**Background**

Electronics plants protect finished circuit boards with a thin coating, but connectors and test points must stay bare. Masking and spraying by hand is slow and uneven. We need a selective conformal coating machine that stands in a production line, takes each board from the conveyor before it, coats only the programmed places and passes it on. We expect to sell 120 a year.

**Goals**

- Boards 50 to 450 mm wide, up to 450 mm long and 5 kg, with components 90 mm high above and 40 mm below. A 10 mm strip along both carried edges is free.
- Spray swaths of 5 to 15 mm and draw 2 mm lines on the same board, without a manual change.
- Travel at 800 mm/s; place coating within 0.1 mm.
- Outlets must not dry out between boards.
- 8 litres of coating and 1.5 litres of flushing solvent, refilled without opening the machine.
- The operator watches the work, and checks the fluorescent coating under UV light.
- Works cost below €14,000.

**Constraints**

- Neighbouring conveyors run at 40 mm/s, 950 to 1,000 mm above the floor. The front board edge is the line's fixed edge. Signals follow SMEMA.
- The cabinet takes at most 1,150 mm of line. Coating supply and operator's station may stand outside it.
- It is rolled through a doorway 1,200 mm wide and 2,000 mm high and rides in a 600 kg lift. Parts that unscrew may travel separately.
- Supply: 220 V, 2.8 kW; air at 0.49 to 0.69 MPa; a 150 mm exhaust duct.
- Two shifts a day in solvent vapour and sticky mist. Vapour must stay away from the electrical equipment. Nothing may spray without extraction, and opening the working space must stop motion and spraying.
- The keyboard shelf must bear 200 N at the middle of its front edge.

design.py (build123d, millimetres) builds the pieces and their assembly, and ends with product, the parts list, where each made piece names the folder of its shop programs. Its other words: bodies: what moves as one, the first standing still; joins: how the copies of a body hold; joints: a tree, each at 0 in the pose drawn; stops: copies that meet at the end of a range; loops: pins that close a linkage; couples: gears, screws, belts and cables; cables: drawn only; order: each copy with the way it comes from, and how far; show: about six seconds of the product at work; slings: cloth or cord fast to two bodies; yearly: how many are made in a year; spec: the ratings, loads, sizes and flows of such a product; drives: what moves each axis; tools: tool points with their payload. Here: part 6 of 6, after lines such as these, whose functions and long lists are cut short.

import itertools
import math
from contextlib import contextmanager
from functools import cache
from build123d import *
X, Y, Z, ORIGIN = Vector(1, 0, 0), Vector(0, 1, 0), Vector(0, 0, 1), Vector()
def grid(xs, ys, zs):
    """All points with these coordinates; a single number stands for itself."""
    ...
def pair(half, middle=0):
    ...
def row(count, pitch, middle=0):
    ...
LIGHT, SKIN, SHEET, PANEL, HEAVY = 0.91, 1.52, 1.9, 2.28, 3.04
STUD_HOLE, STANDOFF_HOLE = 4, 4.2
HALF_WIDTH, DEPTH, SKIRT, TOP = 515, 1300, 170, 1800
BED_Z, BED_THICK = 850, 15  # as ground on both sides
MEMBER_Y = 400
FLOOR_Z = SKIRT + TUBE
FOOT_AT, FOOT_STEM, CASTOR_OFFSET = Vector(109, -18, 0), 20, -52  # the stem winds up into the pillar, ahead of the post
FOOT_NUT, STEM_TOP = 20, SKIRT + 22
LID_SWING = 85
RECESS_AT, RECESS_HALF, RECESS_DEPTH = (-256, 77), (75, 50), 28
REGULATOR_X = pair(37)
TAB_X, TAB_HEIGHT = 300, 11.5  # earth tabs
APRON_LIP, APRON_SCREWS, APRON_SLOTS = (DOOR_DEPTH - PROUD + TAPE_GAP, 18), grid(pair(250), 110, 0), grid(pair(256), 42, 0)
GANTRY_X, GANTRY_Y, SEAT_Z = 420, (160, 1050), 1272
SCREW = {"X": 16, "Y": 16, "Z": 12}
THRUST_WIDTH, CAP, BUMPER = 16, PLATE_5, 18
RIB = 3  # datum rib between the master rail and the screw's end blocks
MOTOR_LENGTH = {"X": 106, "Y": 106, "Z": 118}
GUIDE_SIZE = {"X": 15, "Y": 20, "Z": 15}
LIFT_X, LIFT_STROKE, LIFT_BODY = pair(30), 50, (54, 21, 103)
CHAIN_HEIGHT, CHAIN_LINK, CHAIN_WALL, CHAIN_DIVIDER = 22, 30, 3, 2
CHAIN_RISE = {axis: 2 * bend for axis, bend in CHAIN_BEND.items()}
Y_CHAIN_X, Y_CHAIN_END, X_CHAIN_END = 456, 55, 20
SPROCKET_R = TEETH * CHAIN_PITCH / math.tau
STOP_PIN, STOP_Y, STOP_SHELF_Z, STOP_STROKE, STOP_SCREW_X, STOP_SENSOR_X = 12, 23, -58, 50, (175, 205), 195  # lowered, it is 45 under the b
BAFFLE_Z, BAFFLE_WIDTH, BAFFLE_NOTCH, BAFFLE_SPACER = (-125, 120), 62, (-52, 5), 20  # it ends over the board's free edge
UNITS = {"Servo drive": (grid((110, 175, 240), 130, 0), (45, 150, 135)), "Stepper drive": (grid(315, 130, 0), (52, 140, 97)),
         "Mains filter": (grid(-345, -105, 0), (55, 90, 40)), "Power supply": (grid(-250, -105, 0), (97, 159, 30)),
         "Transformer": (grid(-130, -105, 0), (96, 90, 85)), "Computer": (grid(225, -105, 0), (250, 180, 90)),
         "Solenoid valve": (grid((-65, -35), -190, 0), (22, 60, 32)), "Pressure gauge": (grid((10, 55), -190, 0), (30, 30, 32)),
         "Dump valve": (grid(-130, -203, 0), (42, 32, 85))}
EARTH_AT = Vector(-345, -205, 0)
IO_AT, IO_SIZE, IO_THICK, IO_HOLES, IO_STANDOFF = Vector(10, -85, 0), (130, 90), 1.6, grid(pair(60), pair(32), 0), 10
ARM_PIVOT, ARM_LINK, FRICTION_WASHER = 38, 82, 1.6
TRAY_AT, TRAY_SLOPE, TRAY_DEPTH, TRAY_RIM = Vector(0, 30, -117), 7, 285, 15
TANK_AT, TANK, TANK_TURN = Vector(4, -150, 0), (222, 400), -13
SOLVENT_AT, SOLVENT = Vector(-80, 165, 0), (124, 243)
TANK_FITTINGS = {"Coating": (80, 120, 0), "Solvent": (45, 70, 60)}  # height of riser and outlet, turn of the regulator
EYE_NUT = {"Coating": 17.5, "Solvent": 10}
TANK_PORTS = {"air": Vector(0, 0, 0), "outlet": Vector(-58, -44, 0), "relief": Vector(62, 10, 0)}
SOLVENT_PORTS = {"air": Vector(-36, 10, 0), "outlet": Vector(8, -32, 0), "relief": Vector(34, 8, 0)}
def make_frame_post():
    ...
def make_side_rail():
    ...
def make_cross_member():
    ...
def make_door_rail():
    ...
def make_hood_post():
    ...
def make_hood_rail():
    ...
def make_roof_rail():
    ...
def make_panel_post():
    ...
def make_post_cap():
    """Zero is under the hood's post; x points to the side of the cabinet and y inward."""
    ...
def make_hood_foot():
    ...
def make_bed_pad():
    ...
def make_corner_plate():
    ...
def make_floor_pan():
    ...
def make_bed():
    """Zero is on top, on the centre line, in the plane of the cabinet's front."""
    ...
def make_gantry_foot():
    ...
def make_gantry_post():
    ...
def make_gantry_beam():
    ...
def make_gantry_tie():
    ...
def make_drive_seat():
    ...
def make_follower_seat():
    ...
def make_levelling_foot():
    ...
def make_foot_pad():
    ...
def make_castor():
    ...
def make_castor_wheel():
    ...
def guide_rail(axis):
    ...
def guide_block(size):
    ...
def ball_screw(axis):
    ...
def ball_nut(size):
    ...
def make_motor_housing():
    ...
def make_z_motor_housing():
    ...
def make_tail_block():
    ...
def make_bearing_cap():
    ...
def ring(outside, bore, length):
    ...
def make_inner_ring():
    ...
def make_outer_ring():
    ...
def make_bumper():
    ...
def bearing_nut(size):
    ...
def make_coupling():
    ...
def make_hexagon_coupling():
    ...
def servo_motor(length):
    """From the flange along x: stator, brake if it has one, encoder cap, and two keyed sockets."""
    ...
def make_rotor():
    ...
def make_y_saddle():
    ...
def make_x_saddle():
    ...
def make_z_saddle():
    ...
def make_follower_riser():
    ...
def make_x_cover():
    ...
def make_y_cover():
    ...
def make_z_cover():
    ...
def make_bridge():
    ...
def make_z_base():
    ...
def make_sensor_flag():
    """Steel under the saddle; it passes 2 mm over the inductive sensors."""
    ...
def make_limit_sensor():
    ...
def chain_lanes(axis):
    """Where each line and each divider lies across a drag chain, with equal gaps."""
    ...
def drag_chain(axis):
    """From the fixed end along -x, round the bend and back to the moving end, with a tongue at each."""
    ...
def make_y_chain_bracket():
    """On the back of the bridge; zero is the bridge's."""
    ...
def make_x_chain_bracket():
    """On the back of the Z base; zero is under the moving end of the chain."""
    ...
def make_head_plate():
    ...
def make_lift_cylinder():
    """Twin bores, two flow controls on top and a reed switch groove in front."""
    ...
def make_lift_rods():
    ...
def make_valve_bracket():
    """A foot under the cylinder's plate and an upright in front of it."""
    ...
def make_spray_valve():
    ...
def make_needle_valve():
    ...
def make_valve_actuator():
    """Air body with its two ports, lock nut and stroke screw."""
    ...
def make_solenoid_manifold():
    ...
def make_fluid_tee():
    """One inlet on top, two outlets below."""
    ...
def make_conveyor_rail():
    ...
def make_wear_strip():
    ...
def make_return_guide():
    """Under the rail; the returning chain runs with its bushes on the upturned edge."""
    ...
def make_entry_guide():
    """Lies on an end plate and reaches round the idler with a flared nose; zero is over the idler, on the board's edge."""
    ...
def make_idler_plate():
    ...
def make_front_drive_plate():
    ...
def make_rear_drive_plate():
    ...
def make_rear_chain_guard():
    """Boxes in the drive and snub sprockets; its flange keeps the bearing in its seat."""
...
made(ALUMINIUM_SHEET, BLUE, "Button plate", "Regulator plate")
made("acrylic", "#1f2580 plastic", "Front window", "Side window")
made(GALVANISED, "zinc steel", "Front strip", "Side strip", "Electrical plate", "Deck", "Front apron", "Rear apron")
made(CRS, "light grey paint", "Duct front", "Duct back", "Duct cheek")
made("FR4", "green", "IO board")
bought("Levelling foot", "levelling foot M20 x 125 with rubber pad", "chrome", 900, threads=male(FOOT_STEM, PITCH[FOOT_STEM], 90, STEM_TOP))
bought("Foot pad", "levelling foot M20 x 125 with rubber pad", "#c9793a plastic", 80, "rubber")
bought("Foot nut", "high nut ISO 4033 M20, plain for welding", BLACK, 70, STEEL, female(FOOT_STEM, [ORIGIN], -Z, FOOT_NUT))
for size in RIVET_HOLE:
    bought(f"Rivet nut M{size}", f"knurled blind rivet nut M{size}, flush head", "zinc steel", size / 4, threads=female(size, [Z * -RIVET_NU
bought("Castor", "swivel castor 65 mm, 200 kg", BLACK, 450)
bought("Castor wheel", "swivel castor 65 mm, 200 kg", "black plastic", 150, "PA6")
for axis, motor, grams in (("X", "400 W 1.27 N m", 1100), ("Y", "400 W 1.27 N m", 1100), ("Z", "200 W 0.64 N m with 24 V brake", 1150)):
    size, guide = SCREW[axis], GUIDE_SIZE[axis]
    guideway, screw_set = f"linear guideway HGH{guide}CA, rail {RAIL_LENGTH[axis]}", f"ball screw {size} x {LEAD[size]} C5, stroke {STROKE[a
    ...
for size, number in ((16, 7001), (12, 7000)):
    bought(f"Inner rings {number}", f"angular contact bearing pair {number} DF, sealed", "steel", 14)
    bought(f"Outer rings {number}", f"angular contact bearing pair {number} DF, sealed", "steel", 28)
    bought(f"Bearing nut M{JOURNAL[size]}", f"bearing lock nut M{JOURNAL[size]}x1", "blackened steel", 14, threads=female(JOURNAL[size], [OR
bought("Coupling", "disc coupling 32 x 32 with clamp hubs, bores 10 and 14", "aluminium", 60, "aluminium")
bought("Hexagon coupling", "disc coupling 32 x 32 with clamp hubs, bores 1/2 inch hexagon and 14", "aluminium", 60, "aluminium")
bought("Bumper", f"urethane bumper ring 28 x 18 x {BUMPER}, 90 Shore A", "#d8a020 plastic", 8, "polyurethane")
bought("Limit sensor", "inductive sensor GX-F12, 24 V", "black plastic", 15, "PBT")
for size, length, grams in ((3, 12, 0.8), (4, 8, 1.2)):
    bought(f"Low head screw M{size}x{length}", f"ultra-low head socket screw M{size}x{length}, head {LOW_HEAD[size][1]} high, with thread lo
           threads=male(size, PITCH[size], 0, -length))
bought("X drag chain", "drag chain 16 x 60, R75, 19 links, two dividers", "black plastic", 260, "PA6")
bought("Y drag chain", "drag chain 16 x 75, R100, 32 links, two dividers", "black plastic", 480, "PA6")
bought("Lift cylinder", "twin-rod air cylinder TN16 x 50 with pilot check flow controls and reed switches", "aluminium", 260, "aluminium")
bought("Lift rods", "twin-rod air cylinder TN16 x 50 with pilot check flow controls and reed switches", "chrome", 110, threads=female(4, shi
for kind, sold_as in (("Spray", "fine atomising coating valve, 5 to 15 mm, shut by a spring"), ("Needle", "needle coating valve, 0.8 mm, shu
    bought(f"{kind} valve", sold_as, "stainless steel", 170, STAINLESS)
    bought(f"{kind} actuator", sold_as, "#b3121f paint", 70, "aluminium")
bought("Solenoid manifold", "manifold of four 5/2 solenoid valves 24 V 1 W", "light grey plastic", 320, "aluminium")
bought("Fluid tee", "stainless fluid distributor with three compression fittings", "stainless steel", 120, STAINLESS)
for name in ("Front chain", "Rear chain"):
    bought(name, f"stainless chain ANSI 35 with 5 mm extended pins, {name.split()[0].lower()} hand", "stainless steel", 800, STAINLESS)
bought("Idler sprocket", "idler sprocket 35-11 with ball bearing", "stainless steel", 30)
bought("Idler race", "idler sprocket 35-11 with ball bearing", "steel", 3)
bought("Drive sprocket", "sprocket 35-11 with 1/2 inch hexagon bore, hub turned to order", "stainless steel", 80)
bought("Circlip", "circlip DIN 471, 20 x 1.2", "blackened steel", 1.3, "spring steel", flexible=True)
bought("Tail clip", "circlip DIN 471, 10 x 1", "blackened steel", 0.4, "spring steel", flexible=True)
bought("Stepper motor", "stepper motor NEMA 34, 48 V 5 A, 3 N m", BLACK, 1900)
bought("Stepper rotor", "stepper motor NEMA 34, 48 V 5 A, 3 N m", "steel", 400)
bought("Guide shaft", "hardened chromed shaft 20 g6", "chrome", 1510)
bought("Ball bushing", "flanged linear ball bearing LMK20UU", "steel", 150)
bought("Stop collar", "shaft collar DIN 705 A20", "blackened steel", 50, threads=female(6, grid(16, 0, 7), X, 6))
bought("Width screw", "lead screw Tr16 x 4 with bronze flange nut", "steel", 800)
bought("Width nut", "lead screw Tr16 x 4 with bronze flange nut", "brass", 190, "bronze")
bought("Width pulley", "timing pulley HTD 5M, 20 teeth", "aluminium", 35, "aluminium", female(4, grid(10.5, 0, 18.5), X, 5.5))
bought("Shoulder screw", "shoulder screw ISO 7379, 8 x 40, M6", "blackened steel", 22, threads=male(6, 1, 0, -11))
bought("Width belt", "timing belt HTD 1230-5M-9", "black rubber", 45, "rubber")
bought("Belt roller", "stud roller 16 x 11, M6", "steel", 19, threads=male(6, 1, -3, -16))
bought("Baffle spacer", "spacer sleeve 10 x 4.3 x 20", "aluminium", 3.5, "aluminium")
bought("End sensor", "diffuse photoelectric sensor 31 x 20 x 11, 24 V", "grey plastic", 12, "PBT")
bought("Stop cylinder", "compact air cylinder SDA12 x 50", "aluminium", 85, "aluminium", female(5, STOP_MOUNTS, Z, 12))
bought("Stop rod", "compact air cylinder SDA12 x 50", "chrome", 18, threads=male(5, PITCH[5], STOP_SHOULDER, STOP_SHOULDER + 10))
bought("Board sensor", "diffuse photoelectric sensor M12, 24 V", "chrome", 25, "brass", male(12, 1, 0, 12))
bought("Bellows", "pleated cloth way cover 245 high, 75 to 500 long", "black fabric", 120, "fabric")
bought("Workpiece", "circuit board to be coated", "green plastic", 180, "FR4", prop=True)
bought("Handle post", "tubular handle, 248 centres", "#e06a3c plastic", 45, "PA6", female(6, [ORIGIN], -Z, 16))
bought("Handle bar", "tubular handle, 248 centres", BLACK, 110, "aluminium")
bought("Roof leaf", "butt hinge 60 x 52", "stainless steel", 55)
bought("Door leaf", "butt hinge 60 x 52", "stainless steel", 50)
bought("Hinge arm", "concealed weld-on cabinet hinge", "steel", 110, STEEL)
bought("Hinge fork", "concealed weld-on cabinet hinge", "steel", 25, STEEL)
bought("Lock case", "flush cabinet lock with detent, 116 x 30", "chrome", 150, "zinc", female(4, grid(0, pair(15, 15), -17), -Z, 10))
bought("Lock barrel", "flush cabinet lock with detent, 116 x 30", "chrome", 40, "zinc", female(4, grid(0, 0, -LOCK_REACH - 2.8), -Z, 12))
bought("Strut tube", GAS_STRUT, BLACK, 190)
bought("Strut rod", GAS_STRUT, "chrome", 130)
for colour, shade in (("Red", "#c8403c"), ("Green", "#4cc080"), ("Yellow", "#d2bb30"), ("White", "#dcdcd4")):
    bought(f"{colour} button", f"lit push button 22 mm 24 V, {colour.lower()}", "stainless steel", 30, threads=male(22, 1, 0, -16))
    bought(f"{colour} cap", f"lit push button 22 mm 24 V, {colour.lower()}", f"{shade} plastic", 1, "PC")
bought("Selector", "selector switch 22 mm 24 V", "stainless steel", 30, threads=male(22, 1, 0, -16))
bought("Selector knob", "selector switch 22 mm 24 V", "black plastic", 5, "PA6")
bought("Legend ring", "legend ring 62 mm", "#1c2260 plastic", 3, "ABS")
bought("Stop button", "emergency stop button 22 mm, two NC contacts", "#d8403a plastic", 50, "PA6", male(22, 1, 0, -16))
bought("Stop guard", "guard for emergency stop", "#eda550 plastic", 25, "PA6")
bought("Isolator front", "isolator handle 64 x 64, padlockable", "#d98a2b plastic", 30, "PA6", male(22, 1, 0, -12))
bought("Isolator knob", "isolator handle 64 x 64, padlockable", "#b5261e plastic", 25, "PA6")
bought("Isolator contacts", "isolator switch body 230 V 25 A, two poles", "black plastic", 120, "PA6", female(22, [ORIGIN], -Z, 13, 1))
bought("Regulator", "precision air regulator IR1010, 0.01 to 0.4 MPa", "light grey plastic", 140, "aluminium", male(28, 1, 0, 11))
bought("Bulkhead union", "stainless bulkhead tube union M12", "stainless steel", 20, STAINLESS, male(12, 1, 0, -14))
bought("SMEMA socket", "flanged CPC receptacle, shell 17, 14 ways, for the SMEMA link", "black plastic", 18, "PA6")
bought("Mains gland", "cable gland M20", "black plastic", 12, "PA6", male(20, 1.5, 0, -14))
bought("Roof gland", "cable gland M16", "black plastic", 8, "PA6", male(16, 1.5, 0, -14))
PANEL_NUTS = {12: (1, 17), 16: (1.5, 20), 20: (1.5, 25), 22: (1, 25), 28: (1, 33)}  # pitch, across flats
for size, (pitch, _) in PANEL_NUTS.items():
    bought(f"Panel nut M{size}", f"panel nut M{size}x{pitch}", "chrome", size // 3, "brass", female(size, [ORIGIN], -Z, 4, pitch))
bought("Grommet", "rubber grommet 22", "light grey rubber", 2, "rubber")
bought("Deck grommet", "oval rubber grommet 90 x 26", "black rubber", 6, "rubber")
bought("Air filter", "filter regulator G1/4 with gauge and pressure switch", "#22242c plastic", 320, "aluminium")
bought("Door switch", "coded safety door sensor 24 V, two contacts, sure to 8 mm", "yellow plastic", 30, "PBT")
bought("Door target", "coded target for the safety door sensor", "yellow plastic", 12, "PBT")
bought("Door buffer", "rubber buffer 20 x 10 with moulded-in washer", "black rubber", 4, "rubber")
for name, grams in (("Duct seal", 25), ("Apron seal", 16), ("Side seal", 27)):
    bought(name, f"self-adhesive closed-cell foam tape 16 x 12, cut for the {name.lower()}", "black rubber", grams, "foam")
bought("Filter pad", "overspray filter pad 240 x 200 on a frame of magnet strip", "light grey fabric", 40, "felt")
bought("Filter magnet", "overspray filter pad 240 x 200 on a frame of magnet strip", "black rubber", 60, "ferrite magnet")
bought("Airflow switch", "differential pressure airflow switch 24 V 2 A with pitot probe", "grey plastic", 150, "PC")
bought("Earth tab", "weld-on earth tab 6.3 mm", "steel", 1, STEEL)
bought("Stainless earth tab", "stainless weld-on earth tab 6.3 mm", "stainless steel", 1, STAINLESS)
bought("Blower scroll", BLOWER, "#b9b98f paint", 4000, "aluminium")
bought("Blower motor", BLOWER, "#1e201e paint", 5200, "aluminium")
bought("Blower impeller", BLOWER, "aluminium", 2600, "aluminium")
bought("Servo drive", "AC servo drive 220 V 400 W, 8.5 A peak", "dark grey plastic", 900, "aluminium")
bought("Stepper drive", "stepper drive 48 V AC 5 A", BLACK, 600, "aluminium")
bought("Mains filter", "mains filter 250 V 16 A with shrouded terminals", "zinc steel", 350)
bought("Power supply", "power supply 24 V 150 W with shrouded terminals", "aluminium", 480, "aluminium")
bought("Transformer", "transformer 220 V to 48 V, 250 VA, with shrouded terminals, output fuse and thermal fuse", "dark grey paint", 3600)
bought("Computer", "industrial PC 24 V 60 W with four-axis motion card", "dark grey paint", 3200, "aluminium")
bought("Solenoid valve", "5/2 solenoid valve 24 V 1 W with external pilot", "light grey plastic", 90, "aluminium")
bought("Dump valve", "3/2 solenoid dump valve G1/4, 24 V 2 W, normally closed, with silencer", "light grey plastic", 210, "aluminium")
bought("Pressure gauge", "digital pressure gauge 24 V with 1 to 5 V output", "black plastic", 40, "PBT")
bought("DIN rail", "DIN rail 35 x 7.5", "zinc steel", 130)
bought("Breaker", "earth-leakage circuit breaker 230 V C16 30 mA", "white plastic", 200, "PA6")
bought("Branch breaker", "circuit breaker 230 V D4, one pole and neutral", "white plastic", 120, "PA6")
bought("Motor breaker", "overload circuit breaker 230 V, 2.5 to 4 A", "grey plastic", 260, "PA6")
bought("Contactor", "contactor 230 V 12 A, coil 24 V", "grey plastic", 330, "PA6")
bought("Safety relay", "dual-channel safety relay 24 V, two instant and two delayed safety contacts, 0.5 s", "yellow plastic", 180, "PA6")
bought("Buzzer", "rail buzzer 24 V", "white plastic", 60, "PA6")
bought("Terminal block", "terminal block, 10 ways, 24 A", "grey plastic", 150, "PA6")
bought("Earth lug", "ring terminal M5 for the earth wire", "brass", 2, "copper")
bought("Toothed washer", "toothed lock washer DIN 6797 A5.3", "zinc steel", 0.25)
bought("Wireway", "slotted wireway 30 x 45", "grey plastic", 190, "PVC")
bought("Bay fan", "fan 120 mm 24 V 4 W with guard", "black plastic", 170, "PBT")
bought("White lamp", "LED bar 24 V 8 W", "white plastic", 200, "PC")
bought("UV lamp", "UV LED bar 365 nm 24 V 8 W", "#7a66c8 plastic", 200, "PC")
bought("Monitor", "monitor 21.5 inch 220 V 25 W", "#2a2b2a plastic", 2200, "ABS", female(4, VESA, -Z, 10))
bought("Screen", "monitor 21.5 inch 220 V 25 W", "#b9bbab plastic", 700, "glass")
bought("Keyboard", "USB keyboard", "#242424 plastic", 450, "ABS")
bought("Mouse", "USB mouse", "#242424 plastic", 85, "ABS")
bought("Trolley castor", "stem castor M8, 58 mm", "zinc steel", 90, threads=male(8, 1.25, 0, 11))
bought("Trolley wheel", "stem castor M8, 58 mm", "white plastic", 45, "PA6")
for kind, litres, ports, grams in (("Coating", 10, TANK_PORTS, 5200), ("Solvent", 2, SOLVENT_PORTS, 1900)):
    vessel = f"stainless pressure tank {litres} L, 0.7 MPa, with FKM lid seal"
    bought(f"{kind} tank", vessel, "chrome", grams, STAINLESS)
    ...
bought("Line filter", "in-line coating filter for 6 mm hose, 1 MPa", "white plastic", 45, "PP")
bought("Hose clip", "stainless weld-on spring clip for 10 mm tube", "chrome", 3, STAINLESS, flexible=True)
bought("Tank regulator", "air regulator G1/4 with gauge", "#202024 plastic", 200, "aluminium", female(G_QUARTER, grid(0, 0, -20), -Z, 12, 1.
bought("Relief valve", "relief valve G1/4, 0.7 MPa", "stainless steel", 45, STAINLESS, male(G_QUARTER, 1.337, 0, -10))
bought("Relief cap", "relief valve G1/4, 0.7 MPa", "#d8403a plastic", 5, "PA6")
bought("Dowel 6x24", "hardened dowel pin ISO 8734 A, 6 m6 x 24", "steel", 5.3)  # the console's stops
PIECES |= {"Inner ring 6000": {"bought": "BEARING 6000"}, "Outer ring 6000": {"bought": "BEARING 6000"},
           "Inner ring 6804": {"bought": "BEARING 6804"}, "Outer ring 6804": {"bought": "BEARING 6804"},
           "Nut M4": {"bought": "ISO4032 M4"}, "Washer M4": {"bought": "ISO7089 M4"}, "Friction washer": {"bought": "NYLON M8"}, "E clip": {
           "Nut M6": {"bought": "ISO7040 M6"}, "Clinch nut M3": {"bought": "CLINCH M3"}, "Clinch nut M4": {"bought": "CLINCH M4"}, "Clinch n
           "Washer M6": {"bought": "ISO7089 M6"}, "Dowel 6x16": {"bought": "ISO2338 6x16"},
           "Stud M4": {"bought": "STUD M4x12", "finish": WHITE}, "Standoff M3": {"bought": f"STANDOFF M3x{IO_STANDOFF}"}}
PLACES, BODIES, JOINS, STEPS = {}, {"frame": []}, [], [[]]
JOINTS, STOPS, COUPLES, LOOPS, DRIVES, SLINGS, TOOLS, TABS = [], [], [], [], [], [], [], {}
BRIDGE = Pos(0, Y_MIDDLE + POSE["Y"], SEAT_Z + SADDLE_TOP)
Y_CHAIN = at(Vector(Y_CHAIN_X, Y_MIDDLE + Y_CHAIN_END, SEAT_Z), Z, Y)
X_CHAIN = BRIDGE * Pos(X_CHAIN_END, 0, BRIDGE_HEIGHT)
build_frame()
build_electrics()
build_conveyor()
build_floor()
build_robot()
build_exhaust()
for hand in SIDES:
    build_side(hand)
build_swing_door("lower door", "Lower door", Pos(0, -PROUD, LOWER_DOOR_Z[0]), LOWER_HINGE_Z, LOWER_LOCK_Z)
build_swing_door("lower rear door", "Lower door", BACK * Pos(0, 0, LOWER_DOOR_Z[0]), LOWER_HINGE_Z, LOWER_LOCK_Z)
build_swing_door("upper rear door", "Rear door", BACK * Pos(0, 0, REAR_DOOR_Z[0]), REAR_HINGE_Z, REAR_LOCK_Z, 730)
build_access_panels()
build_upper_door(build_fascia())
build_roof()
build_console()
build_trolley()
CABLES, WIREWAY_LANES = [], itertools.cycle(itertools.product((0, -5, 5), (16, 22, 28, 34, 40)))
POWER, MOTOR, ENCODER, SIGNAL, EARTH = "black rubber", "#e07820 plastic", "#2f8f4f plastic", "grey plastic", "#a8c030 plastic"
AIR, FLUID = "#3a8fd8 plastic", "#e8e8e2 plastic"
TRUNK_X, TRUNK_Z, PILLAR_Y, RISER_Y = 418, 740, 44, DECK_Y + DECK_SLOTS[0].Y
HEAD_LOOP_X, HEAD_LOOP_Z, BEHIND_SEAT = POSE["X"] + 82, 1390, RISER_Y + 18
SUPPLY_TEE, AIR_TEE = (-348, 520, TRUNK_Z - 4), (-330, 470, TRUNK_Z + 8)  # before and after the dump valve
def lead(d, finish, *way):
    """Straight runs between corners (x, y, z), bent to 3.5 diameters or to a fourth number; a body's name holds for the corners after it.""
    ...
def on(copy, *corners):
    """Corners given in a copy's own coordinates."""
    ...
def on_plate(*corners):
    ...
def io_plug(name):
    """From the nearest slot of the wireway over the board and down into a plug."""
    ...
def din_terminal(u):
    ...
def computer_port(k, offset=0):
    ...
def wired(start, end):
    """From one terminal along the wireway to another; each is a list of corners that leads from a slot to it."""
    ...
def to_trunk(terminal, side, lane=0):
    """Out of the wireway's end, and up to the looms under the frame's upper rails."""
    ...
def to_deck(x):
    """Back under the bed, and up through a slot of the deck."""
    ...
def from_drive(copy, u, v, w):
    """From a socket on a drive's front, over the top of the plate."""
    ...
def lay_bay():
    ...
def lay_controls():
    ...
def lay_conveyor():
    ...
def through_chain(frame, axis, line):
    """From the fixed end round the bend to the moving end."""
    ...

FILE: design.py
def lay_robot():
    def to_bridge(line, rear=110):
        lane, z = chain_lanes("Y")[line], SEAT_Z + CHAIN_HEIGHT / 2
        x = Y_CHAIN_X + lane
        return [*to_deck(405 + lane), (x, RISER_Y, z), *through_chain(Y_CHAIN, "Y", line), (x, BRIDGE.position.Y + rear, z + CHAIN_RISE["Y"])]

    def to_carriage(line):
        """Behind the bridge the lines turn side by side into the X chain."""
        outer, lane, (_, y, z) = chain_lanes("Y")[line], chain_lanes("X")[line], X_CHAIN.position + Z * CHAIN_HEIGHT / 2
        way = to_bridge(line, 135 + outer)
        return [*way, *grid(280 - outer, (way[-1][1], y + lane), z), *through_chain(X_CHAIN, "X", line), (HEAD_LOOP_X + lane, y + lane, z + CHAIN_RISE["X"])]

    def to_head(line, front, top):
        """A loop hangs between carriage and head."""
        x, _, z = to_carriage(line)[-1]
        return [*to_carriage(line), (x, 470, z), (x, 470, HEAD_LOOP_Z, 40), "Z", (x, front, HEAD_LOOP_Z, 40), (x, front, top)]

    def sensor_loom(first, lift=2):
        """Spurs from the two nearer sensors join the lead of the farthest."""
        ways = [on(f"Limit sensor-{first + k}", (47, -13, lift), (23, -13, lift), (14, -2, 5), (6, -2, 5)) for k in range(3)]
        for spur in ways[1:]:
            lead(3, SIGNAL, ("frame", "Y", "X")[first // 3], *spur)
        return ways[0][1:]

    def plugged(motor, x):
        return on(motor, (x, 0, 85), (x, 0, 42))

    for k, (kind, d, finish, socket) in enumerate((("motor", 7, MOTOR, (-13, 20, 149)), ("encoder", 6, ENCODER, (8, 5, 144)))):
        along = {axis: MOTOR_LENGTH[axis] - 42 + 30 * k for axis in "XYZ"}
        x, over = -374 - 8 * k, plugged("Y motor-1", along["Y"])
        lead(d, finish, *from_drive("Servo drive-1", *socket), (x, MEMBER_Y + 60, TRUNK_Z), *to_deck(x), *grid(x, BEHIND_SEAT, (BED_Z + 200, over[0][2])), *over)
        way, over = to_bridge(f"X {kind}"), plugged("X motor-1", along["X"])
        lead(d, finish, *from_drive("Servo drive-2", *socket), *way, (over[1][0], way[-1][1], over[1][2]), over[1])
        way, over = to_carriage(f"Z {kind}"), plugged("Z motor-1", along["Z"])
        lead(d, finish, *from_drive("Servo drive-3", *socket), *way, (way[-1][0], *over[0][1:]), *over)
    lead(3, SIGNAL, *to_trunk(computer_port(1), -1, -4), (4 - TRUNK_X, 440, TRUNK_Z), *to_deck(-390), (-390, BEHIND_SEAT, BED_Z + 200), (-386.5, BEHIND_SEAT, SEAT_Z + 3), *sensor_loom(1))
    way, loom = to_bridge("X sensors"), sensor_loom(4)
    lead(3, SIGNAL, *to_trunk(computer_port(1), 1, 12), *way, *grid(way[-1][0], (way[-1][1], loom[0][1]), loom[0][2]), *loom)
    way, loom = to_carriage("Z sensors"), sensor_loom(7, RIB + 2)
    lead(3, SIGNAL, *to_trunk(computer_port(1, 6), 1, 16), *way, (way[-1][0], loom[0][1], way[-1][2]), (*loom[0][:2], way[-1][2]), *loom)
    lead(6, SIGNAL, *to_trunk(io_plug("head"), 1, -4), (TRUNK_X - 4, 440, TRUNK_Z), *to_head("head", 371, 1465), *on("Solenoid manifold-1", (21, -40, 90), (21, -40, 30.5)))
    lead(3.5, SIGNAL, *wired(din_terminal(-20), [(UNITS["Servo drive"][0][2].X, 55, 42)]))  # 24 V and 0 V for the Z brake
    lead(6, AIR, AIR_TEE, (330, *AIR_TEE[1:]), *to_head("air", 385, 1480), *on("Solenoid manifold-1", (-16, -6, 105), (-16, -6, 62)))
    # the coating hose has no joint below the deck: it passes a bored-through union, rises in the rear corner and crosses over the deck
    lead(6, FLUID, *on("Bulkhead union-2", (0, 0, 0), (0, 0, -45)), *to_deck(-425)[1:], *grid((-400, 440), 1218, BED_Z + 30), (455, RISER_Y, BED_Z + 130),
         *to_head("coating", 386, 1450)[3:], *on("Fluid tee-1", (0, -25, 113), (0, -25, 20)))
    lead(4, AIR, *on("Solenoid valve-2", (0, -20, 32), (0, -20, 190)), (TRUNK_X - 14, 190, FLOOR_Z + 40), (TRUNK_X - 14, 190, TRUNK_Z - 6), (TRUNK_X - 10, 440, TRUNK_Z - 6),
         *to_head("atomising", 355, 1445), *grid(42, 355, (1445, 1260)), "spray lift", *on("Spray valve-1", (-42, -6, 25), (-42, 0, -20), (-22, 0, -20)))
    for n, (kind, x) in enumerate(zip(("Spray", "Needle"), pair(10)), 1):
        lift = f"{kind.lower()} lift"
        lead(4, FLUID, "Z", *on("Fluid tee-1", (x, -25, -18), (x, -25, -36), (2 * x, -115, -50, 40)), lift, *on(f"{kind} valve-1", (0, -72, -12, 30), (0, -25, -12)))
        for k, (port, z) in enumerate(zip(pair(8, -12), (62, 35))):
            valve_z, lift_z = row(4, 17)[n + 1], row(4, 17)[n - 1]
            lead(4, AIR, "Z", *on("Solenoid manifold-1", (port, -36, valve_z), (port, -115 - 8 * k, valve_z, 50)), lift, *on(f"{kind} actuator-1", (0, -55 - 8 * k, z, 25), (0, -22, z)))
            lead(4, AIR, "Z", *on("Solenoid manifold-1", (port, -36, lift_z), (port, -58, lift_z)), *on(f"Lift cylinder-{n}", (pair(10.5)[k], -48, 112), (pair(10.5)[k], -5.5, 112)))
        lead(2.5, SIGNAL, "Z", *on("Solenoid manifold-1", (21, -40, -30.5), (21, -40, -70)), *on(f"Lift cylinder-{n}", (0, -22, 90), (0, -8, 70), (0, -8, 50)))

def lay_air():
    """The dump valve feeds the cylinders, the valves' pistons and, through the right regulator, the atomising air.
    The left regulator feeds the tanks ahead of it, so that their solvent vapour is not let off into the bay."""
    def down_to_plate(x, y):
        return [(x, y, TRUNK_Z), (10 - TRUNK_X, y, TRUNK_Z), (10 - TRUNK_X, y, FLOOR_Z + 30)]

    lead(6, AIR, *on("Bulkhead union-1", (0, 0, 0), (0, 0, -45)), (-380, 1050, TRUNK_Z - 12), SUPPLY_TEE)
    for tee, port, y in ((SUPPLY_TEE, -10, 215), (AIR_TEE, 10, 205)):
        lead(6, AIR, tee, *down_to_plate(tee[0], y), *on("Dump valve-1", (port, -8, 155), (port, -8, 85)))
    lead(4, AIR, AIR_TEE, *down_to_plate(AIR_TEE[0], 190), *on("Solenoid valve-1", (0, 10, 190), (0, 10, 32)))
    lead(4, AIR, *on("Solenoid valve-1", (6, 10, 32), (6, 10, 60)), *on("Solenoid valve-2", (6, 10, 60), (6, 10, 32)))  # pilot air
    for n, x in enumerate(pair(REGULATOR_X[1], RECESS_AT[0]), 1):
        under = APRON_SLOTS[0] + Vector(0.4 * (x - RECESS_AT[0]), 0, TRUNK_Z + 8)
        inlet, outlet, gauge = ([*on(f"Regulator-{n}", (u, -17.5, w)), under + Vector(u, w + 30)] for u, w in ((-8, -30), (8, -30), (0, -40)))
        lead(6, AIR, *inlet, (x - 8, 300, TRUNK_Z + 8), SUPPLY_TEE if n == 1 else AIR_TEE)
        lead(4, AIR, *gauge, *down_to_plate(x, 160 + 6 * n), *on(f"Pressure gauge-{n}", (0, -8, 215), (0, -8, 32)))
        if n == 1:
            lead(6, AIR, *outlet, (x + 8, 1050, TRUNK_Z + 8), *on("Bulkhead union-3", (0, 0, -60), (0, 0, 0)))
        else:
            lead(4, AIR, *outlet, *down_to_plate(x + 8, 180), *on("Solenoid valve-2", (0, 10, 200), (0, 10, 32)))


def lay_earth():
    """The cord's earth core goes to the plate's screw, and on to the frame; every painted cover and the trolley has its own wire."""
    def tab(name):
        copy, body = TABS[name]
        return body, on(copy, (0, 0, TAB_HEIGHT + 22), (0, 0, TAB_HEIGHT))

    def bond(first, second, slack=ORIGIN):
        (_, start), (body, end) = tab(first), tab(second)
        bow = [(*(Vector(start[0]) + Vector(end[0])) / 2 + slack, 80)] if slack.length else []
        lead(3.5, EARTH, *reversed(start), *bow, body, *end)

    lug = [(EARTH_AT.X + 40, EARTH_AT.Y, 4), (EARTH_AT.X + 19, EARTH_AT.Y, 2.8)]
    lead(4, EARTH, *on("Mains gland-1", (0, 0, 0), (0, 0, -130)), (402, DEPTH - 300, FLOOR_Z + 5), (402, 360, FLOOR_Z + 5), (lug[0][0], 360, FLOOR_Z + 5), *on_plate(*lug))
    lead(4, EARTH, *wired(din_terminal(-60), [(-200, -8, 36), (-190, -60, 20), (-190, EARTH_AT.Y, 8), lug[1]]))
    lead(4, EARTH, *on_plate(lug[1], lug[0], (*lug[0][:2], 80)), *tab("left sill")[1])
    for hand, cover in itertools.product(("left", "right"), ("skin", "panel")):
        bond(f"{hand} sill", f"{hand} {cover}")
    bond("front sill", "lower door", X * 60)
    bond("rear sill", "lower rear door", X * -60)
    bond("rear lintel", "upper rear door", X * -60)
    bond("front lintel", "upper door", Z * -40)
    bond("roof rail", "roof")
    bond("underside", "trolley", Z * -20)


def lay_trolley():
    """Air from the fascia's regulator to both tanks; coating, or solvent for flushing, back to the cabinet."""
    tees = Vector(-1050, 1000, 322)
    lead(8, POWER, *on("Bulkhead union-3", (0, 0, 0), (0, 0, 60)), (-528, 1062, 370, 80), (-538, 1015, 290, 80), (-545, 925, 170, 30), (-622, 925, 405, 300), (-700, 930, 545, 300),
         (-830, 948, 690, 80), (-912, 975, 655, 60), (-930, 1010, 540, 80), tees + X * 15)
    lead(8, POWER, *on("Air filter-1", (-20, 8, 12), (-60, 8, 20), (-95, -10, 70)), *on("Bulkhead union-1", (0, 0, 70), (0, 0, 0)))
    lead(6, FLUID, tees + X * 15, (-975, 965, 500, 200), (-905, 895, 690, 60), *on("Tank regulator-1", (-25, 0, 105, 20), (0, 0, 75), (0, 0, 38)))
    lead(6, FLUID, tees + X * 15, tees - X * 35, (-1030, 1090, 440, 100), *on("Tank regulator-2", (-25, 5, 78, 20), (0, 0, 70), (0, 0, 38)))
    lead(6, POWER, *on("Coating outlet-1", (-28, 0, 107), (-90, 10, 107, 80)), (-1090, 950, 665, 100), (-1112, 1040, 745, 60), (-1020, 1108, 700, 100), (-962, 1132, 570, 200),
         *on("Solvent outlet-1", (-6, 0, 110), (0, 0, 70)))
    lead(6, FLUID, *on("Solvent outlet-1", (-22, -7, 57), (-24, -45, 57)), *on("Line filter-1", (5, -190, -45), (48, -10, 0), (48, 0, 110), (0, 0, 110), (0, 0, 84)))
    lead(6, FLUID, *on("Line filter-1", (0, 0, -84), (0, 0, -150)), tees + Vector(10, 30, 0), (-900, 1045, 330, 80), (-705, 1020, 450, 60), (-621, 990, 315, 200), (-535, 950, 180, 25),
         (-526, 1100, 300, 60), *on("Bulkhead union-2", (0, 0, 70), (0, 0, 0)))


lay_bay()
lay_controls()
lay_conveyor()
lay_robot()
lay_air()
lay_earth()
lay_trolley()

def copies(name, piece):
    return [where * piece for where in PLACES[name]]


if __name__ == "__main__":
    assembly = Compound(children=[
        *copies("Frame post", make_frame_post()),  # Frame post
        *copies("Side rail", make_side_rail()),  # Side rail
        *copies("Door rail", make_door_rail()),  # Door rail
        *copies("Cross member", make_cross_member()),  # Cross member
        *copies("Floor pan", make_floor_pan()),  # Floor pan
        *copies("Panel post", make_panel_post()),  # Panel post
        *copies("Corner plate", make_corner_plate()),  # Corner plate
        *copies("Foot nut", hexagon_nut(FOOT_STEM, 30, FOOT_NUT)),  # Foot nut
        *copies("Post cap", make_post_cap()),  # Post cap
        *copies("Bed pad", make_bed_pad()),  # Bed pad
        *copies("Earth tab", make_earth_tab()),  # Earth tab
        *copies("Rivet nut M5", rivet_nut(5)),  # Rivet nut M5
        *copies("Hood post", make_hood_post()),  # Hood post
        *copies("Hood foot", make_hood_foot()),  # Hood foot
        *copies("Hood rail", make_hood_rail()),  # Hood rail
        *copies("Roof rail", make_roof_rail()),  # Roof rail
        *copies("Rivet nut M4", rivet_nut(4)),  # Rivet nut M4
        *copies("Cap screw M6x12", cap_screw(6, 12)),  # Cap screw M6x12
        *copies("Clinch nut M4", clinch_nut(4)),  # Clinch nut M4
        *copies("Levelling foot", make_levelling_foot()),  # Levelling foot
        *copies("Foot pad", make_foot_pad()),  # Foot pad
        *copies("Castor", make_castor()),  # Castor
        *copies("Castor wheel", make_castor_wheel()),  # Castor wheel
        *copies("Hexagon bolt M8x16", hexagon_bolt(8, 16)),  # Hexagon bolt M8x16
        *copies("Bay fan", make_bay_fan()),  # Bay fan
        *copies("Cap screw M4x30", cap_screw(4, 30)),  # Cap screw M4x30
        *copies("Electrical plate", make_electrical_plate()),  # Electrical plate
        *copies("Standoff M3", ring(STANDOFF_HOLE, 3, IO_STANDOFF)),  # Standoff M3
        *copies("Clinch nut M5", clinch_nut(5)),  # Clinch nut M5
        *copies("DIN rail", make_din_rail()),  # DIN rail
        *copies("Button screw M4x6", button_screw(4, 6)),  # Button screw M4x6
        *copies("Breaker", din_unit("Breaker")),  # Breaker
        *copies("Contactor", din_unit("Contactor")),  # Contactor
        *copies("Safety relay", din_unit("Safety relay")),  # Safety relay
        *copies("Buzzer", din_unit("Buzzer")),  # Buzzer
        *copies("Terminal block", din_unit("Terminal block")),  # Terminal block
        *copies("Branch breaker", din_unit("Branch breaker")),  # Branch breaker
        *copies("Motor breaker", din_unit("Motor breaker")),  # Motor breaker
        *copies("Wireway", make_wireway()),  # Wireway
        *copies("Button screw M4x8", button_screw(4, 8)),  # Button screw M4x8
        *copies("IO board", make_io_board()),  # IO board
        *copies("Button screw M3x8", button_screw(3, 8)),  # Button screw M3x8
        *copies("Servo drive", motor_drive("Servo drive")),  # Servo drive
        *copies("Stepper drive", motor_drive("Stepper drive")),  # Stepper drive
        *copies("Mains filter", shrouded_unit("Mains filter")),  # Mains filter
        *copies("Power supply", shrouded_unit("Power supply")),  # Power supply
        *copies("Transformer", make_transformer()),  # Transformer
        *copies("Computer", make_computer()),  # Computer
        *copies("Solenoid valve", terminal_unit("Solenoid valve")),  # Solenoid valve
        *copies("Pressure gauge", make_pressure_gauge()),  # Pressure gauge
        *copies("Dump valve", terminal_unit("Dump valve")),  # Dump valve
        *copies("Earth lug", make_earth_lug()),  # Earth lug
        *copies("Toothed washer", make_toothed_washer()),  # Toothed washer
        *copies("Button screw M5x10", button_screw(5, 10)),  # Button screw M5x10
        *copies("Button screw M5x16", button_screw(5, 16)),  # Button screw M5x16
        *copies("Bed", make_bed()),  # Bed
        *copies("Cap screw M8x25", cap_screw(8, 25)),  # Cap screw M8x25
        *copies("Dowel 6x16", dowel_pin(16)),  # Dowel 6x16
        *copies("Bed cover", make_bed_cover()),  # Bed cover
        *copies("Drip pan", make_drip_pan()),  # Drip pan
        *copies("Pan end", make_pan_end()),  # Pan end
        *copies("Rail carrier", make_rail_carrier()),  # Rail carrier
        *copies("Ball bushing", make_ball_bushing()),  # Ball bushing
        *copies("Cap screw M5x20", cap_screw(5, 20)),  # Cap screw M5x20
        *copies("Width screw", make_width_screw()),  # Width screw
        *copies("Width nut", make_width_nut()),  # Width nut
        *copies("Guide shaft", make_guide_shaft()),  # Guide shaft
        *copies("Stop collar", make_stop_collar()),  # Stop collar
        *copies("Set screw M6x6", set_screw(6, 6)),  # Set screw M6x6
        *copies("Outer ring 6000", make_outer_ring()),  # Outer ring 6000
        *copies("Inner ring 6000", make_inner_ring()),  # Inner ring 6000
        *copies("Front stand", make_front_stand()),  # Front stand
        *copies("Set screw M6x12", set_screw(6, 12)),  # Set screw M6x12
        *copies("Rear stand", make_rear_stand()),  # Rear stand
        *copies("Cap screw M6x25", cap_screw(6, 25)),  # Cap screw M6x25
        *copies("Width pulley", make_width_pulley()),  # Width pulley
        *copies("Set screw M4x6", set_screw(4, 6)),  # Set screw M4x6
        *copies("Width belt", make_width_belt()),  # Width belt
        *copies("Tensioner bracket", make_tensioner_bracket()),  # Tensioner bracket
        *copies("Belt roller", make_belt_roller()),  # Belt roller
        *copies("Nut M6", hexagon_nut(6, 10, 7)),  # Nut M6
        *copies("Crank", make_crank()),  # Crank
        *copies("Crank grip", make_crank_grip()),  # Crank grip
        *copies("Shoulder screw", make_shoulder_screw()),  # Shoulder screw
        *copies("Conveyor rail", make_conveyor_rail()),  # Conveyor rail
        *copies("Wear strip", make_wear_strip()),  # Wear strip
        *copies("Idler plate", make_idler_plate()),  # Idler plate
        *copies("Front drive plate", make_front_drive_plate()),  # Front drive plate
        *copies("Outer ring 6804", ring(32, 23.9, 7)),  # Outer ring 6804
        *copies("Inner ring 6804", ring(23.8, 20, 7)),  # Inner ring 6804
        *copies("Drive sprocket", make_drive_sprocket()),  # Drive sprocket
        *copies("Circlip", make_circlip()),  # Circlip
        *copies("Idler spacer", make_idler_spacer()),  # Idler spacer
        *copies("Idler race", make_idler_race()),  # Idler race
        *copies("Idler sprocket", make_idler_sprocket()),  # Idler sprocket
        *copies("Button screw M6x30", button_screw(6, 30)),  # Button screw M6x30
        *copies("Button screw M6x45", button_screw(6, 45)),  # Button screw M6x45
        *copies("Washer M6", ring(12, 6.4, 1.6)),  # Washer M6
        *copies("Front chain", pin_chain(1)),  # Front chain
        *copies("Return guide", make_return_guide()),  # Return guide
        *copies("Entry guide", make_entry_guide()),  # Entry guide
        *copies("Idler cover", make_idler_cover()),  # Idler cover
        *copies("Idler guard", make_idler_guard()),  # Idler guard
        *copies("Button screw M4x10", button_screw(4, 10)),  # Button screw M4x10
        *copies("Front chain guard", make_front_chain_guard()),  # Front chain guard
        *copies("Stop bracket", make_stop_bracket()),  # Stop bracket
        *copies("Stop cylinder", make_stop_cylinder()),  # Stop cylinder
        *copies("Stop rod", make_stop_rod()),  # Stop rod
        *copies("Stop tip", make_stop_tip()),  # Stop tip
        *copies("Board sensor", make_board_sensor()),  # Board sensor
        *copies("Panel nut M12", hexagon_nut(12, PANEL_NUTS[12][1], 4)),  # Panel nut M12
        *copies("Cap screw M5x30", cap_screw(5, 30)),  # Cap screw M5x30
        *copies("Rear drive plate", make_rear_drive_plate()),  # Rear drive plate
        *copies("Rear chain", pin_chain(-1)),  # Rear chain
        *copies("Rear chain guard", make_rear_chain_guard()),  # Rear chain guard
        *copies("Hexagon shaft", make_hexagon_shaft()),  # Hexagon shaft
        *copies("Hexagon coupling", make_hexagon_coupling()),  # Hexagon coupling
        *copies("Stepper bracket", make_stepper_bracket()),  # Stepper bracket
        *copies("Cap screw M6x16", cap_screw(6, 16)),  # Cap screw M6x16
        *copies("Stepper motor", make_stepper_motor()),  # Stepper motor
        *copies("Stepper rotor", make_rotor()),  # Stepper rotor
        *copies("Cap screw M5x16", cap_screw(5, 16)),  # Cap screw M5x16
        *copies("Sensor bracket", make_sensor_bracket()),  # Sensor bracket
        *copies("Clinch nut M3", clinch_nut(3)),  # Clinch nut M3
        *copies("End sensor", make_end_sensor()),  # End sensor
        *copies("Button screw M3x16", button_screw(3, 16)),  # Button screw M3x16
        *copies("Baffle spacer", ring(10, 4.3, BAFFLE_SPACER)),  # Baffle spacer
        *copies("Left baffle", make_left_baffle()),  # Left baffle
        *copies("Bellows post", make_bellows_post()),  # Bellows post
        *copies("Bellows", make_bellows()),  # Bellows
        *copies("Button screw M3x6", button_screw(3, 6)),  # Button screw M3x6
        *copies("Right baffle", make_right_baffle()),  # Right baffle
        *copies("Soak stand", make_soak_stand()),  # Soak stand
        *copies("Soak cup", make_soak_cup()),  # Soak cup
        *copies("Workpiece", make_workpiece()),  # Workpiece
        *copies("Deck", make_deck()),  # Deck
        *copies("Deck grommet", make_deck_grommet()),  # Deck grommet
        *copies("Front apron", make_front_apron()),  # Front apron
        *copies("Rear apron", make_rear_apron()),  # Rear apron
        *copies("Apron seal", make_apron_seal()),  # Apron seal
        *copies("Gantry tie", make_gantry_tie()),  # Gantry tie
        *copies("Gantry beam", make_gantry_beam()),  # Gantry beam
        *copies("Gantry post", make_gantry_post()),  # Gantry post
        *copies("Gantry foot", make_gantry_foot()),  # Gantry foot
        *copies("Drive seat", make_drive_seat()),  # Drive seat
        *copies("Follower seat", make_follower_seat()),  # Follower seat
        *copies("Cap screw M10x25", cap_screw(10, 25)),  # Cap screw M10x25
        *copies("Y rail", guide_rail("Y")),  # Y rail
        *copies("Y block", guide_block(GUIDE_SIZE["Y"])),  # Y block
        *copies("Limit sensor", make_limit_sensor()),  # Limit sensor
        *copies("Low head screw M3x12", low_head_screw(3, 12)),  # Low head screw M3x12
        *copies("Low head screw M4x8", low_head_screw(4, 8)),  # Low head screw M4x8
        *copies("Y saddle", make_y_saddle()),  # Y saddle
        *copies("Sensor flag", make_sensor_flag()),  # Sensor flag
        *copies("Y ball screw", ball_screw("Y")),  # Y ball screw
        *copies("Y ball nut", ball_nut(SCREW["Y"])),  # Y ball nut
        *copies("Motor housing", make_motor_housing()),  # Motor housing
        *copies("Outer rings 7001", ring(28, 17.2, THRUST_WIDTH)),  # Outer rings 7001
        *copies("Inner rings 7001", ring(17.1, 12, THRUST_WIDTH)),  # Inner rings 7001
        *copies("Bearing cap", make_bearing_cap()),  # Bearing cap
        *copies("Cap screw M4x12", cap_screw(4, 12)),  # Cap screw M4x12
        *copies("Bumper", make_bumper()),  # Bumper
        *copies("Cap screw M5x50", cap_screw(5, 50)),  # Cap screw M5x50
        *copies("Bearing nut M12", bearing_nut(12)),  # Bearing nut M12
        *copies("Tail block", make_tail_block()),  # Tail block
        *copies("Tail clip", make_tail_clip()),  # Tail clip
        *copies("Coupling", make_coupling()),  # Coupling
        *copies("Y motor", servo_motor(MOTOR_LENGTH["Y"])),  # Y motor
        *copies("Y rotor", make_rotor()),  # Y rotor
        *copies("Y cover", make_y_cover()),  # Y cover
        *copies("Follower riser", make_follower_riser()),  # Follower riser
        *copies("Bridge", make_bridge()),  # Bridge
        *copies("Cap screw M6x20", cap_screw(6, 20)),  # Cap screw M6x20
        *copies("X rail", guide_rail("X")),  # X rail
        *copies("X block", guide_block(GUIDE_SIZE["X"])),  # X block
        *copies("Cap screw M4x16", cap_screw(4, 16)),  # Cap screw M4x16
        *copies("X saddle", make_x_saddle()),  # X saddle
        *copies("X ball screw", ball_screw("X")),  # X ball screw
        *copies("X ball nut", ball_nut(SCREW["X"])),  # X ball nut
        *copies("Cap screw M4x20", cap_screw(4, 20)),  # Cap screw M4x20
        *copies("X motor", servo_motor(MOTOR_LENGTH["X"])),  # X motor
        *copies("X rotor", make_rotor()),  # X rotor
        *copies("X cover", make_x_cover()),  # X cover
        *copies("Z base", make_z_base()),  # Z base
        *copies("Z rail", guide_rail("Z")),  # Z rail
        *copies("Z block", guide_block(GUIDE_SIZE["Z"])),  # Z block
        *copies("Z saddle", make_z_saddle()),  # Z saddle
        *copies("Z ball screw", ball_screw("Z")),  # Z ball screw
        *copies("Z ball nut", ball_nut(SCREW["Z"])),  # Z ball nut
        *copies("Z motor housing", make_z_motor_housing()),  # Z motor housing
        *copies("Outer rings 7000", ring(26, 15.2, THRUST_WIDTH)),  # Outer rings 7000
        *copies("Inner rings 7000", ring(15.1, 10, THRUST_WIDTH)),  # Inner rings 7000
        *copies("Bearing nut M10", bearing_nut(10)),  # Bearing nut M10
        *copies("Z motor", servo_motor(MOTOR_LENGTH["Z"])),  # Z motor
        *copies("Z rotor", make_rotor()),  # Z rotor
        *copies("Z cover", make_z_cover()),  # Z cover
        *copies("Y chain bracket", make_y_chain_bracket()),  # Y chain bracket
        *copies("Y drag chain", drag_chain("Y")),  # Y drag chain
        *copies("X chain bracket", make_x_chain_bracket()),  # X chain bracket
        *copies("X drag chain", drag_chain("X")),  # X drag chain
        *copies("Head plate", make_head_plate()),  # Head plate
        *copies("Solenoid manifold", make_solenoid_manifold()),  # Solenoid manifold
        *copies("Fluid tee", make_fluid_tee()),  # Fluid tee
        *copies("Cap screw M4x40", cap_screw(4, 40)),  # Cap screw M4x40
        *copies("Lift cylinder", make_lift_cylinder()),  # Lift cylinder
        *copies("Lift rods", make_lift_rods()),  # Lift rods
        *copies("Cap screw M4x25", cap_screw(4, 25)),  # Cap screw M4x25
        *copies("Valve bracket", make_valve_bracket()),  # Valve bracket
        *copies("Spray valve", make_spray_valve()),  # Spray valve
        *copies("Spray actuator", make_valve_actuator()),  # Spray actuator
        *copies("Needle valve", make_needle_valve()),  # Needle valve
        *copies("Needle actuator", make_valve_actuator()),  # Needle actuator
        *copies("Duct front", make_duct_front()),  # Duct front
        *copies("Duct cheek", make_duct_cheek()),  # Duct cheek
        *copies("Duct back", make_duct_back()),  # Duct back
        *copies("Airflow switch", make_airflow_switch()),  # Airflow switch
        *copies("Button screw M4x16", button_screw(4, 16)),  # Button screw M4x16
        *copies("Filter magnet", make_filter_magnet()),  # Filter magnet
        *copies("Filter pad", make_filter_pad()),  # Filter pad
        *copies("White lamp", make_lamp()),  # White lamp
        *copies("UV lamp", make_lamp()),  # UV lamp
        *copies("Left skin", make_left_skin()),  # Left skin
        *copies("Left front pillar", make_left_front_pillar()),  # Left front pillar
        *copies("Front shelf", make_front_shelf()),  # Front shelf
        *copies("Left rear pillar", make_left_rear_pillar()),  # Left rear pillar
        *copies("Rear shelf", make_rear_shelf()),  # Rear shelf
        *copies("Skin rail", make_skin_rail()),  # Skin rail
        *copies("Side seal", make_side_seal()),  # Side seal
        *copies("Access ledge", make_access_ledge()),  # Access ledge
        *copies("Strut pad", make_strut_pad()),  # Strut pad
        *copies("Pillar pin", make_pillar_pin()),  # Pillar pin
        *copies("Port recess", make_port_recess()),  # Port recess
        *copies("Stud M4", ring(STUD_HOLE, 0, 12)),  # Stud M4
        *copies("Side window", make_side_window()),  # Side window
        *copies("Side strip", make_side_strip()),  # Side strip
        *copies("Nut M4", hexagon_nut(4, 7, 3.2)),  # Nut M4
        *copies("SMEMA socket", make_smema_socket()),  # SMEMA socket
        *copies("Air filter", make_air_filter()),  # Air filter
        *copies("Bulkhead union", panel_fitting(12, 17, 16, 8.2)),  # Bulkhead union
        *copies("Button plate", make_button_plate()),  # Button plate
        *copies("Red button", make_push_button()),  # Red button
        *copies("Red cap", make_button_cap()),  # Red cap
        *copies("Panel nut M22", hexagon_nut(22, PANEL_NUTS[22][1], 4)),  # Panel nut M22
        *copies("Green button", make_push_button()),  # Green button
        *copies("Green cap", make_button_cap()),  # Green cap
        *copies("Yellow button", make_push_button()),  # Yellow button
        *copies("Yellow cap", make_button_cap()),  # Yellow cap
        *copies("White button", make_push_button()),  # White button
        *copies("White cap", make_button_cap()),  # White cap
        *copies("Selector", make_push_button()),  # Selector
        *copies("Selector knob", make_selector_knob()),  # Selector knob
        *copies("Stop guard", make_stop_guard()),  # Stop guard
        *copies("Stop button", make_stop_button()),  # Stop button
        *copies("Right skin", make_right_skin()),  # Right skin
        *copies("Right front pillar", make_right_front_pillar()),  # Right front pillar
        *copies("Right rear pillar", make_right_rear_pillar()),  # Right rear pillar
        *copies("Pillar doubler", make_pillar_doubler()),  # Pillar doubler
        *copies("Isolator front", make_isolator_front()),  # Isolator front
        *copies("Isolator knob", make_isolator_knob()),  # Isolator knob
        *copies("Isolator contacts", make_isolator_contacts()),  # Isolator contacts
        *copies("Legend ring", make_legend_ring()),  # Legend ring
        *copies("Grommet", make_grommet()),  # Grommet
        *copies("Mains gland", panel_fitting(20, 25, 26, 11)),  # Mains gland
        *copies("Panel nut M20", hexagon_nut(20, PANEL_NUTS[20][1], 4)),  # Panel nut M20
        *copies("Door buffer", make_door_buffer()),  # Door buffer
        *copies("Lower door", make_lower_door()),  # Lower door
        *copies("Hinge arm", make_hinge_arm()),  # Hinge arm
        *copies("Hinge fork", make_hinge_fork()),  # Hinge fork
        *copies("Lock case", make_lock_case()),  # Lock case
        *copies("Lock barrel", make_lock_barrel()),  # Lock barrel
        *copies("Lock clamp", make_lock_clamp()),  # Lock clamp
        *copies("Lock tongue", make_lock_tongue()),  # Lock tongue
        *copies("Washer M4", ring(9, 4.3, 0.8)),  # Washer M4
        *copies("Door switch", make_door_switch()),  # Door switch
        *copies("Button screw M4x20", button_screw(4, 20)),  # Button screw M4x20
        *copies("Rear door", make_rear_door()),  # Rear door
        *copies("Door target", make_door_target()),  # Door target
        *copies("Access panel", make_access_panel()),  # Access panel
        *copies("Fascia", make_fascia()),  # Fascia
        *copies("Regulator recess", make_regulator_recess()),  # Regulator recess
        *copies("Regulator plate", make_regulator_plate()),  # Regulator plate
        *copies("Regulator", make_regulator()),  # Regulator
        *copies("Panel nut M28", hexagon_nut(28, PANEL_NUTS[28][1], 4)),  # Panel nut M28
        *copies("Upper door", make_upper_door()),  # Upper door
        *copies("Strut lug", make_strut_lug()),  # Strut lug
        *copies("Door pin", make_door_pin()),  # Door pin
        *copies("Front window", make_front_window()),  # Front window
        *copies("Front strip", make_front_strip()),  # Front strip
        *copies("Handle post", make_handle_post()),  # Handle post
        *copies("Handle bar", make_handle_bar()),  # Handle bar
        *copies("Button screw M6x12", button_screw(6, 12)),  # Button screw M6x12
        *copies("Strut rod", make_strut_rod()),  # Strut rod
        *copies("Strut tube", make_strut_tube()),  # Strut tube
        *copies("E clip", make_e_clip()),  # E clip
        *copies("Roof", make_roof()),  # Roof
        *copies("Roof bearer", make_roof_bearer()),  # Roof bearer
        *copies("Duct seal", make_duct_seal()),  # Duct seal
        *copies("Roof gland", panel_fitting(16, 20, 20, 9)),  # Roof gland
        *copies("Panel nut M16", hexagon_nut(16, PANEL_NUTS[16][1], 4)),  # Panel nut M16
        *copies("Blower scroll", make_blower_scroll()),  # Blower scroll
        *copies("Blower motor", make_blower_motor()),  # Blower motor
        *copies("Blower impeller", make_blower_impeller()),  # Blower impeller
        *copies("Cap screw M5x12", cap_screw(5, 12)),  # Cap screw M5x12
        *copies("Roof leaf", hinge_leaf(1, [(-30, -15), (15, 30)], 5)),  # Roof leaf
        *copies("Door leaf", hinge_leaf(-1, [(-14.9, 14.9)], 5.06)),  # Door leaf
        *copies("Arm clevis", make_arm_clevis()),  # Arm clevis
        *copies("Link web", make_link_web()),  # Link web
        *copies("Root barrel", make_root_barrel()),  # Root barrel
        *copies("Wrist barrel", make_wrist_barrel()),  # Wrist barrel
        *copies("Friction washer", ring(16, 8.4, FRICTION_WASHER)),  # Friction washer
        *copies("Cap screw M8x80", cap_screw(8, 80)),  # Cap screw M8x80
        *copies("Dowel 6x24", dowel_pin(24)),  # Dowel 6x24
        *copies("Beam box", make_beam_box()),  # Beam box
        *copies("Upper chord", make_upper_chord()),  # Upper chord
        *copies("Lower chord", make_lower_chord()),  # Lower chord
        *copies("Wrist sleeve", make_wrist_sleeve()),  # Wrist sleeve
        *copies("Cap screw M8x120", cap_screw(8, 120)),  # Cap screw M8x120
        *copies("Tray hanger", make_tray_hanger()),  # Tray hanger
        *copies("Button screw M5x12", button_screw(5, 12)),  # Button screw M5x12
        *copies("Keyboard tray", make_keyboard_tray()),  # Keyboard tray
        *copies("Monitor post", make_monitor_post()),  # Monitor post
        *copies("Monitor", make_monitor()),  # Monitor
        *copies("Screen", make_screen()),  # Screen
        *copies("Button screw M4x12", button_screw(4, 12)),  # Button screw M4x12
        *copies("Keyboard", make_keyboard()),  # Keyboard
        *copies("Mouse", make_mouse()),  # Mouse
        *copies("Trolley bar", make_trolley_bar()),  # Trolley bar
        *copies("Trolley sill", make_trolley_sill()),  # Trolley sill
        *copies("Trolley upright", make_trolley_upright()),  # Trolley upright
        *copies("Trolley floor", make_trolley_floor()),  # Trolley floor
        *copies("Trolley end", make_trolley_end()),  # Trolley end
        *copies("Trolley deck", make_trolley_deck()),  # Trolley deck
        *copies("Trolley back", make_trolley_back()),  # Trolley back
        *copies("Stainless earth tab", make_earth_tab()),  # Stainless earth tab
        *copies("Castor boss", make_castor_boss()),  # Castor boss
        *copies("Hose clip", make_hose_clip()),  # Hose clip
        *copies("Line filter", make_line_filter()),  # Line filter
        *copies("Trolley castor", make_trolley_castor()),  # Trolley castor
        *copies("Trolley wheel", make_trolley_wheel()),  # Trolley wheel
        *copies("Coating tank", tank_shell(*TANK)),  # Coating tank
        *copies("Coating lid", tank_lid(*TANK, TANK_PORTS)),  # Coating lid
        *copies("Coating swing bolt", swing_bolt(EYE_NUT["Coating"])),  # Coating swing bolt
        *copies("Coating outlet", outlet_valve(TANK_FITTINGS["Coating"][1])),  # Coating outlet
        *copies("Relief valve", make_relief_valve()),  # Relief valve
        *copies("Relief cap", make_relief_cap()),  # Relief cap
        *copies("Coating riser", riser_pipe(TANK_FITTINGS["Coating"][0])),  # Coating riser
        *copies("Tank regulator", make_tank_regulator()),  # Tank regulator
        *copies("Solvent tank", tank_shell(*SOLVENT)),  # Solvent tank
        *copies("Solvent lid", tank_lid(*SOLVENT, SOLVENT_PORTS)),  # Solvent lid
        *copies("Solvent swing bolt", swing_bolt(EYE_NUT["Solvent"])),  # Solvent swing bolt
        *copies("Solvent outlet", outlet_valve(TANK_FITTINGS["Solvent"][1])),  # Solvent outlet
        *copies("Solvent riser", riser_pipe(TANK_FITTINGS["Solvent"][0])),  # Solvent riser
    ])

product = {
    "name": "Inline selective conformal coating machine",
    "yearly": 120,

    "pieces": PIECES,
    "bodies": BODIES,
    "joins": JOINS,
    "joints": JOINTS,
    "stops": STOPS,
    "loops": LOOPS,
    "couples": COUPLES,
    "slings": SLINGS,
    "drives": DRIVES,
    "tools": TOOLS,
    # Supply rails
    #   220 V AC, 13 A: mains cord 3 x 2.5, isolator, earth-leakage breaker C16, filter, terminal block
    #   earth: the cord's core to its own screw on the plate; from there to the terminals, the frame, each cover and the trolley
    #   220 V AC, 8 A, switched: two contactors in series, to the three servo drives and, through a D4 breaker, the transformer
    #   220 V AC, 1 A: the other D4 breaker, to the power supply and the monitor
    #   48 V AC, 5 A: transformer, to the stepper drive
    #   24 V DC, 6.5 A: power supply, to computer (2.5 A), IO board (1.5 A), safety relay, Z brake and bay fan
    #   24 V DC, guarded: from the IO board through an instant contact of the safety relay (plug "safety"), to the UV lamp
    #   24 V DC, safe: from there through the duct's airflow switch (plug "airflow"), to the dump valve and all six solenoids
    #   air, 0.49 to 0.69 MPa: filter regulator, to the tanks' regulator and the dump valve; from this to the manifold, the board stop and the atomising regulator
    # Loads, their drivers and their leads
    #   Y motor and encoder, 8.5 A peak: servo drive 1; 4 x 1.0 orange and 3 pairs green, through the left deck slot
    #   X motor and encoder, 8.5 A peak: servo drive 2; the same leads through the Y chain
    #   Z motor, brake and encoder, 5 A peak: servo drive 3 and its brake output, fed by 2 x 0.5 from the 24 V terminals; 6 x 0.75 orange and 3 pairs green, through both chains
    #   conveyor stepper, 5 A: stepper drive; 4 x 1.0 orange, through the right deck slot
    #   blower, 2.7 A: overload breaker and contactor 3, whose coil hangs on the IO board; 3 x 1.0 black, through the roof gland
    #   nine limit and home sensors: inputs of the motion card; one five-core loom an axis, X through the Y chain, Z through both
    #   two digital gauges, which are read on the monitor, and the pressure switch: inputs of the motion card, three cores each
    #   four head solenoids and four reed switches: IO board, plug "head"; ten cores through both chains
    #   stop, atomising and dump valves, both lamps, buzzer: IO board, a two-way plug each
    #   three board sensors, the buttons with their lamps, two SMEMA sockets: IO board, a plug each
    #   emergency stop and the sensors of both upper doors: in series in both channels of the safety relay; nothing bridges them
    #     the relay drops the guarded rail at once: the UV lamp goes out, the air is let off,
    #     springs shut both coating valves and check valves hold the lifts; the blower runs on. Two inputs of the IO board report both rails
    #     when the guarded rail drops, the motion card brakes the drives; 0.5 s later the delayed contacts drop contactors 1 and 2, and the Z brake sets
    #   airflow switch: two cores, through the left deck slot; without exhaust no valve opens
    #   selectors: the right one resets that relay; the left one, hand or automatic, is an input of the IO board
    #   bay fan: 24 V terminals; monitor: the computer's video port; keyboard and mouse: USB
    "cables": CABLES,
    "order": STEPS[0],
    "show": [
        {"move": {"upper door": LID_SWING, "X": -85, "Y": -65}, "seconds": 1},
        {"move": {"Z": -58, "spray lift": -LIFT_STROKE}, "seconds": 0.5},
        {"move": {"X": 140, "blower": 720}, "seconds": 0.6, "steady": True},
        {"move": {"Y": -50}, "seconds": 0.1},
        {"move": {"X": -85, "blower": 1440}, "seconds": 0.6, "steady": True},
        {"move": {"Y": -35}, "seconds": 0.1},
        {"move": {"X": 140, "blower": 2160}, "seconds": 0.6, "steady": True},
        {"move": {"spray lift": 0, "needle lift": -LIFT_STROKE, "X": 75, "Y": 12}, "seconds": 0.4},
        {"move": {"Z": -75}, "seconds": 0.2},
        {"move": {"X": -140, "blower": 2880}, "seconds": 0.6, "steady": True},
        {"move": {"Z": 20, "needle lift": 0, "board stop": -STOP_STROKE}, "seconds": 0.4},
        {"move": {"X": -300, "Y": 280, "board": 280, "conveyor": round(math.degrees(280 / SPROCKET_R))}, "seconds": 1.1},
    ],
    "spec": {
        "grams": 480000,
        "volts": 220,
        "watts": 2800,
        "loads": [{"on": "Keyboard tray-1", "newtons": 200, "way": -Z, "at": on("Keyboard tray-1", (0, 15 - TRAY_DEPTH, HEAVY))[0]}],
        "flows": [{"of": "coating", "bar": 4, "in": on("Coating lid-1", (*TANK_PORTS["outlet"] + Z * (18 - TANK[1]),))[0], "out": on("Coating outlet-1", (-25, 0, 107))[0], "bore": 3}],
        "mates": [["Monitor post-1", "VESA 100"], ["Stepper bracket-1", "NEMA 34"]],
    },
}
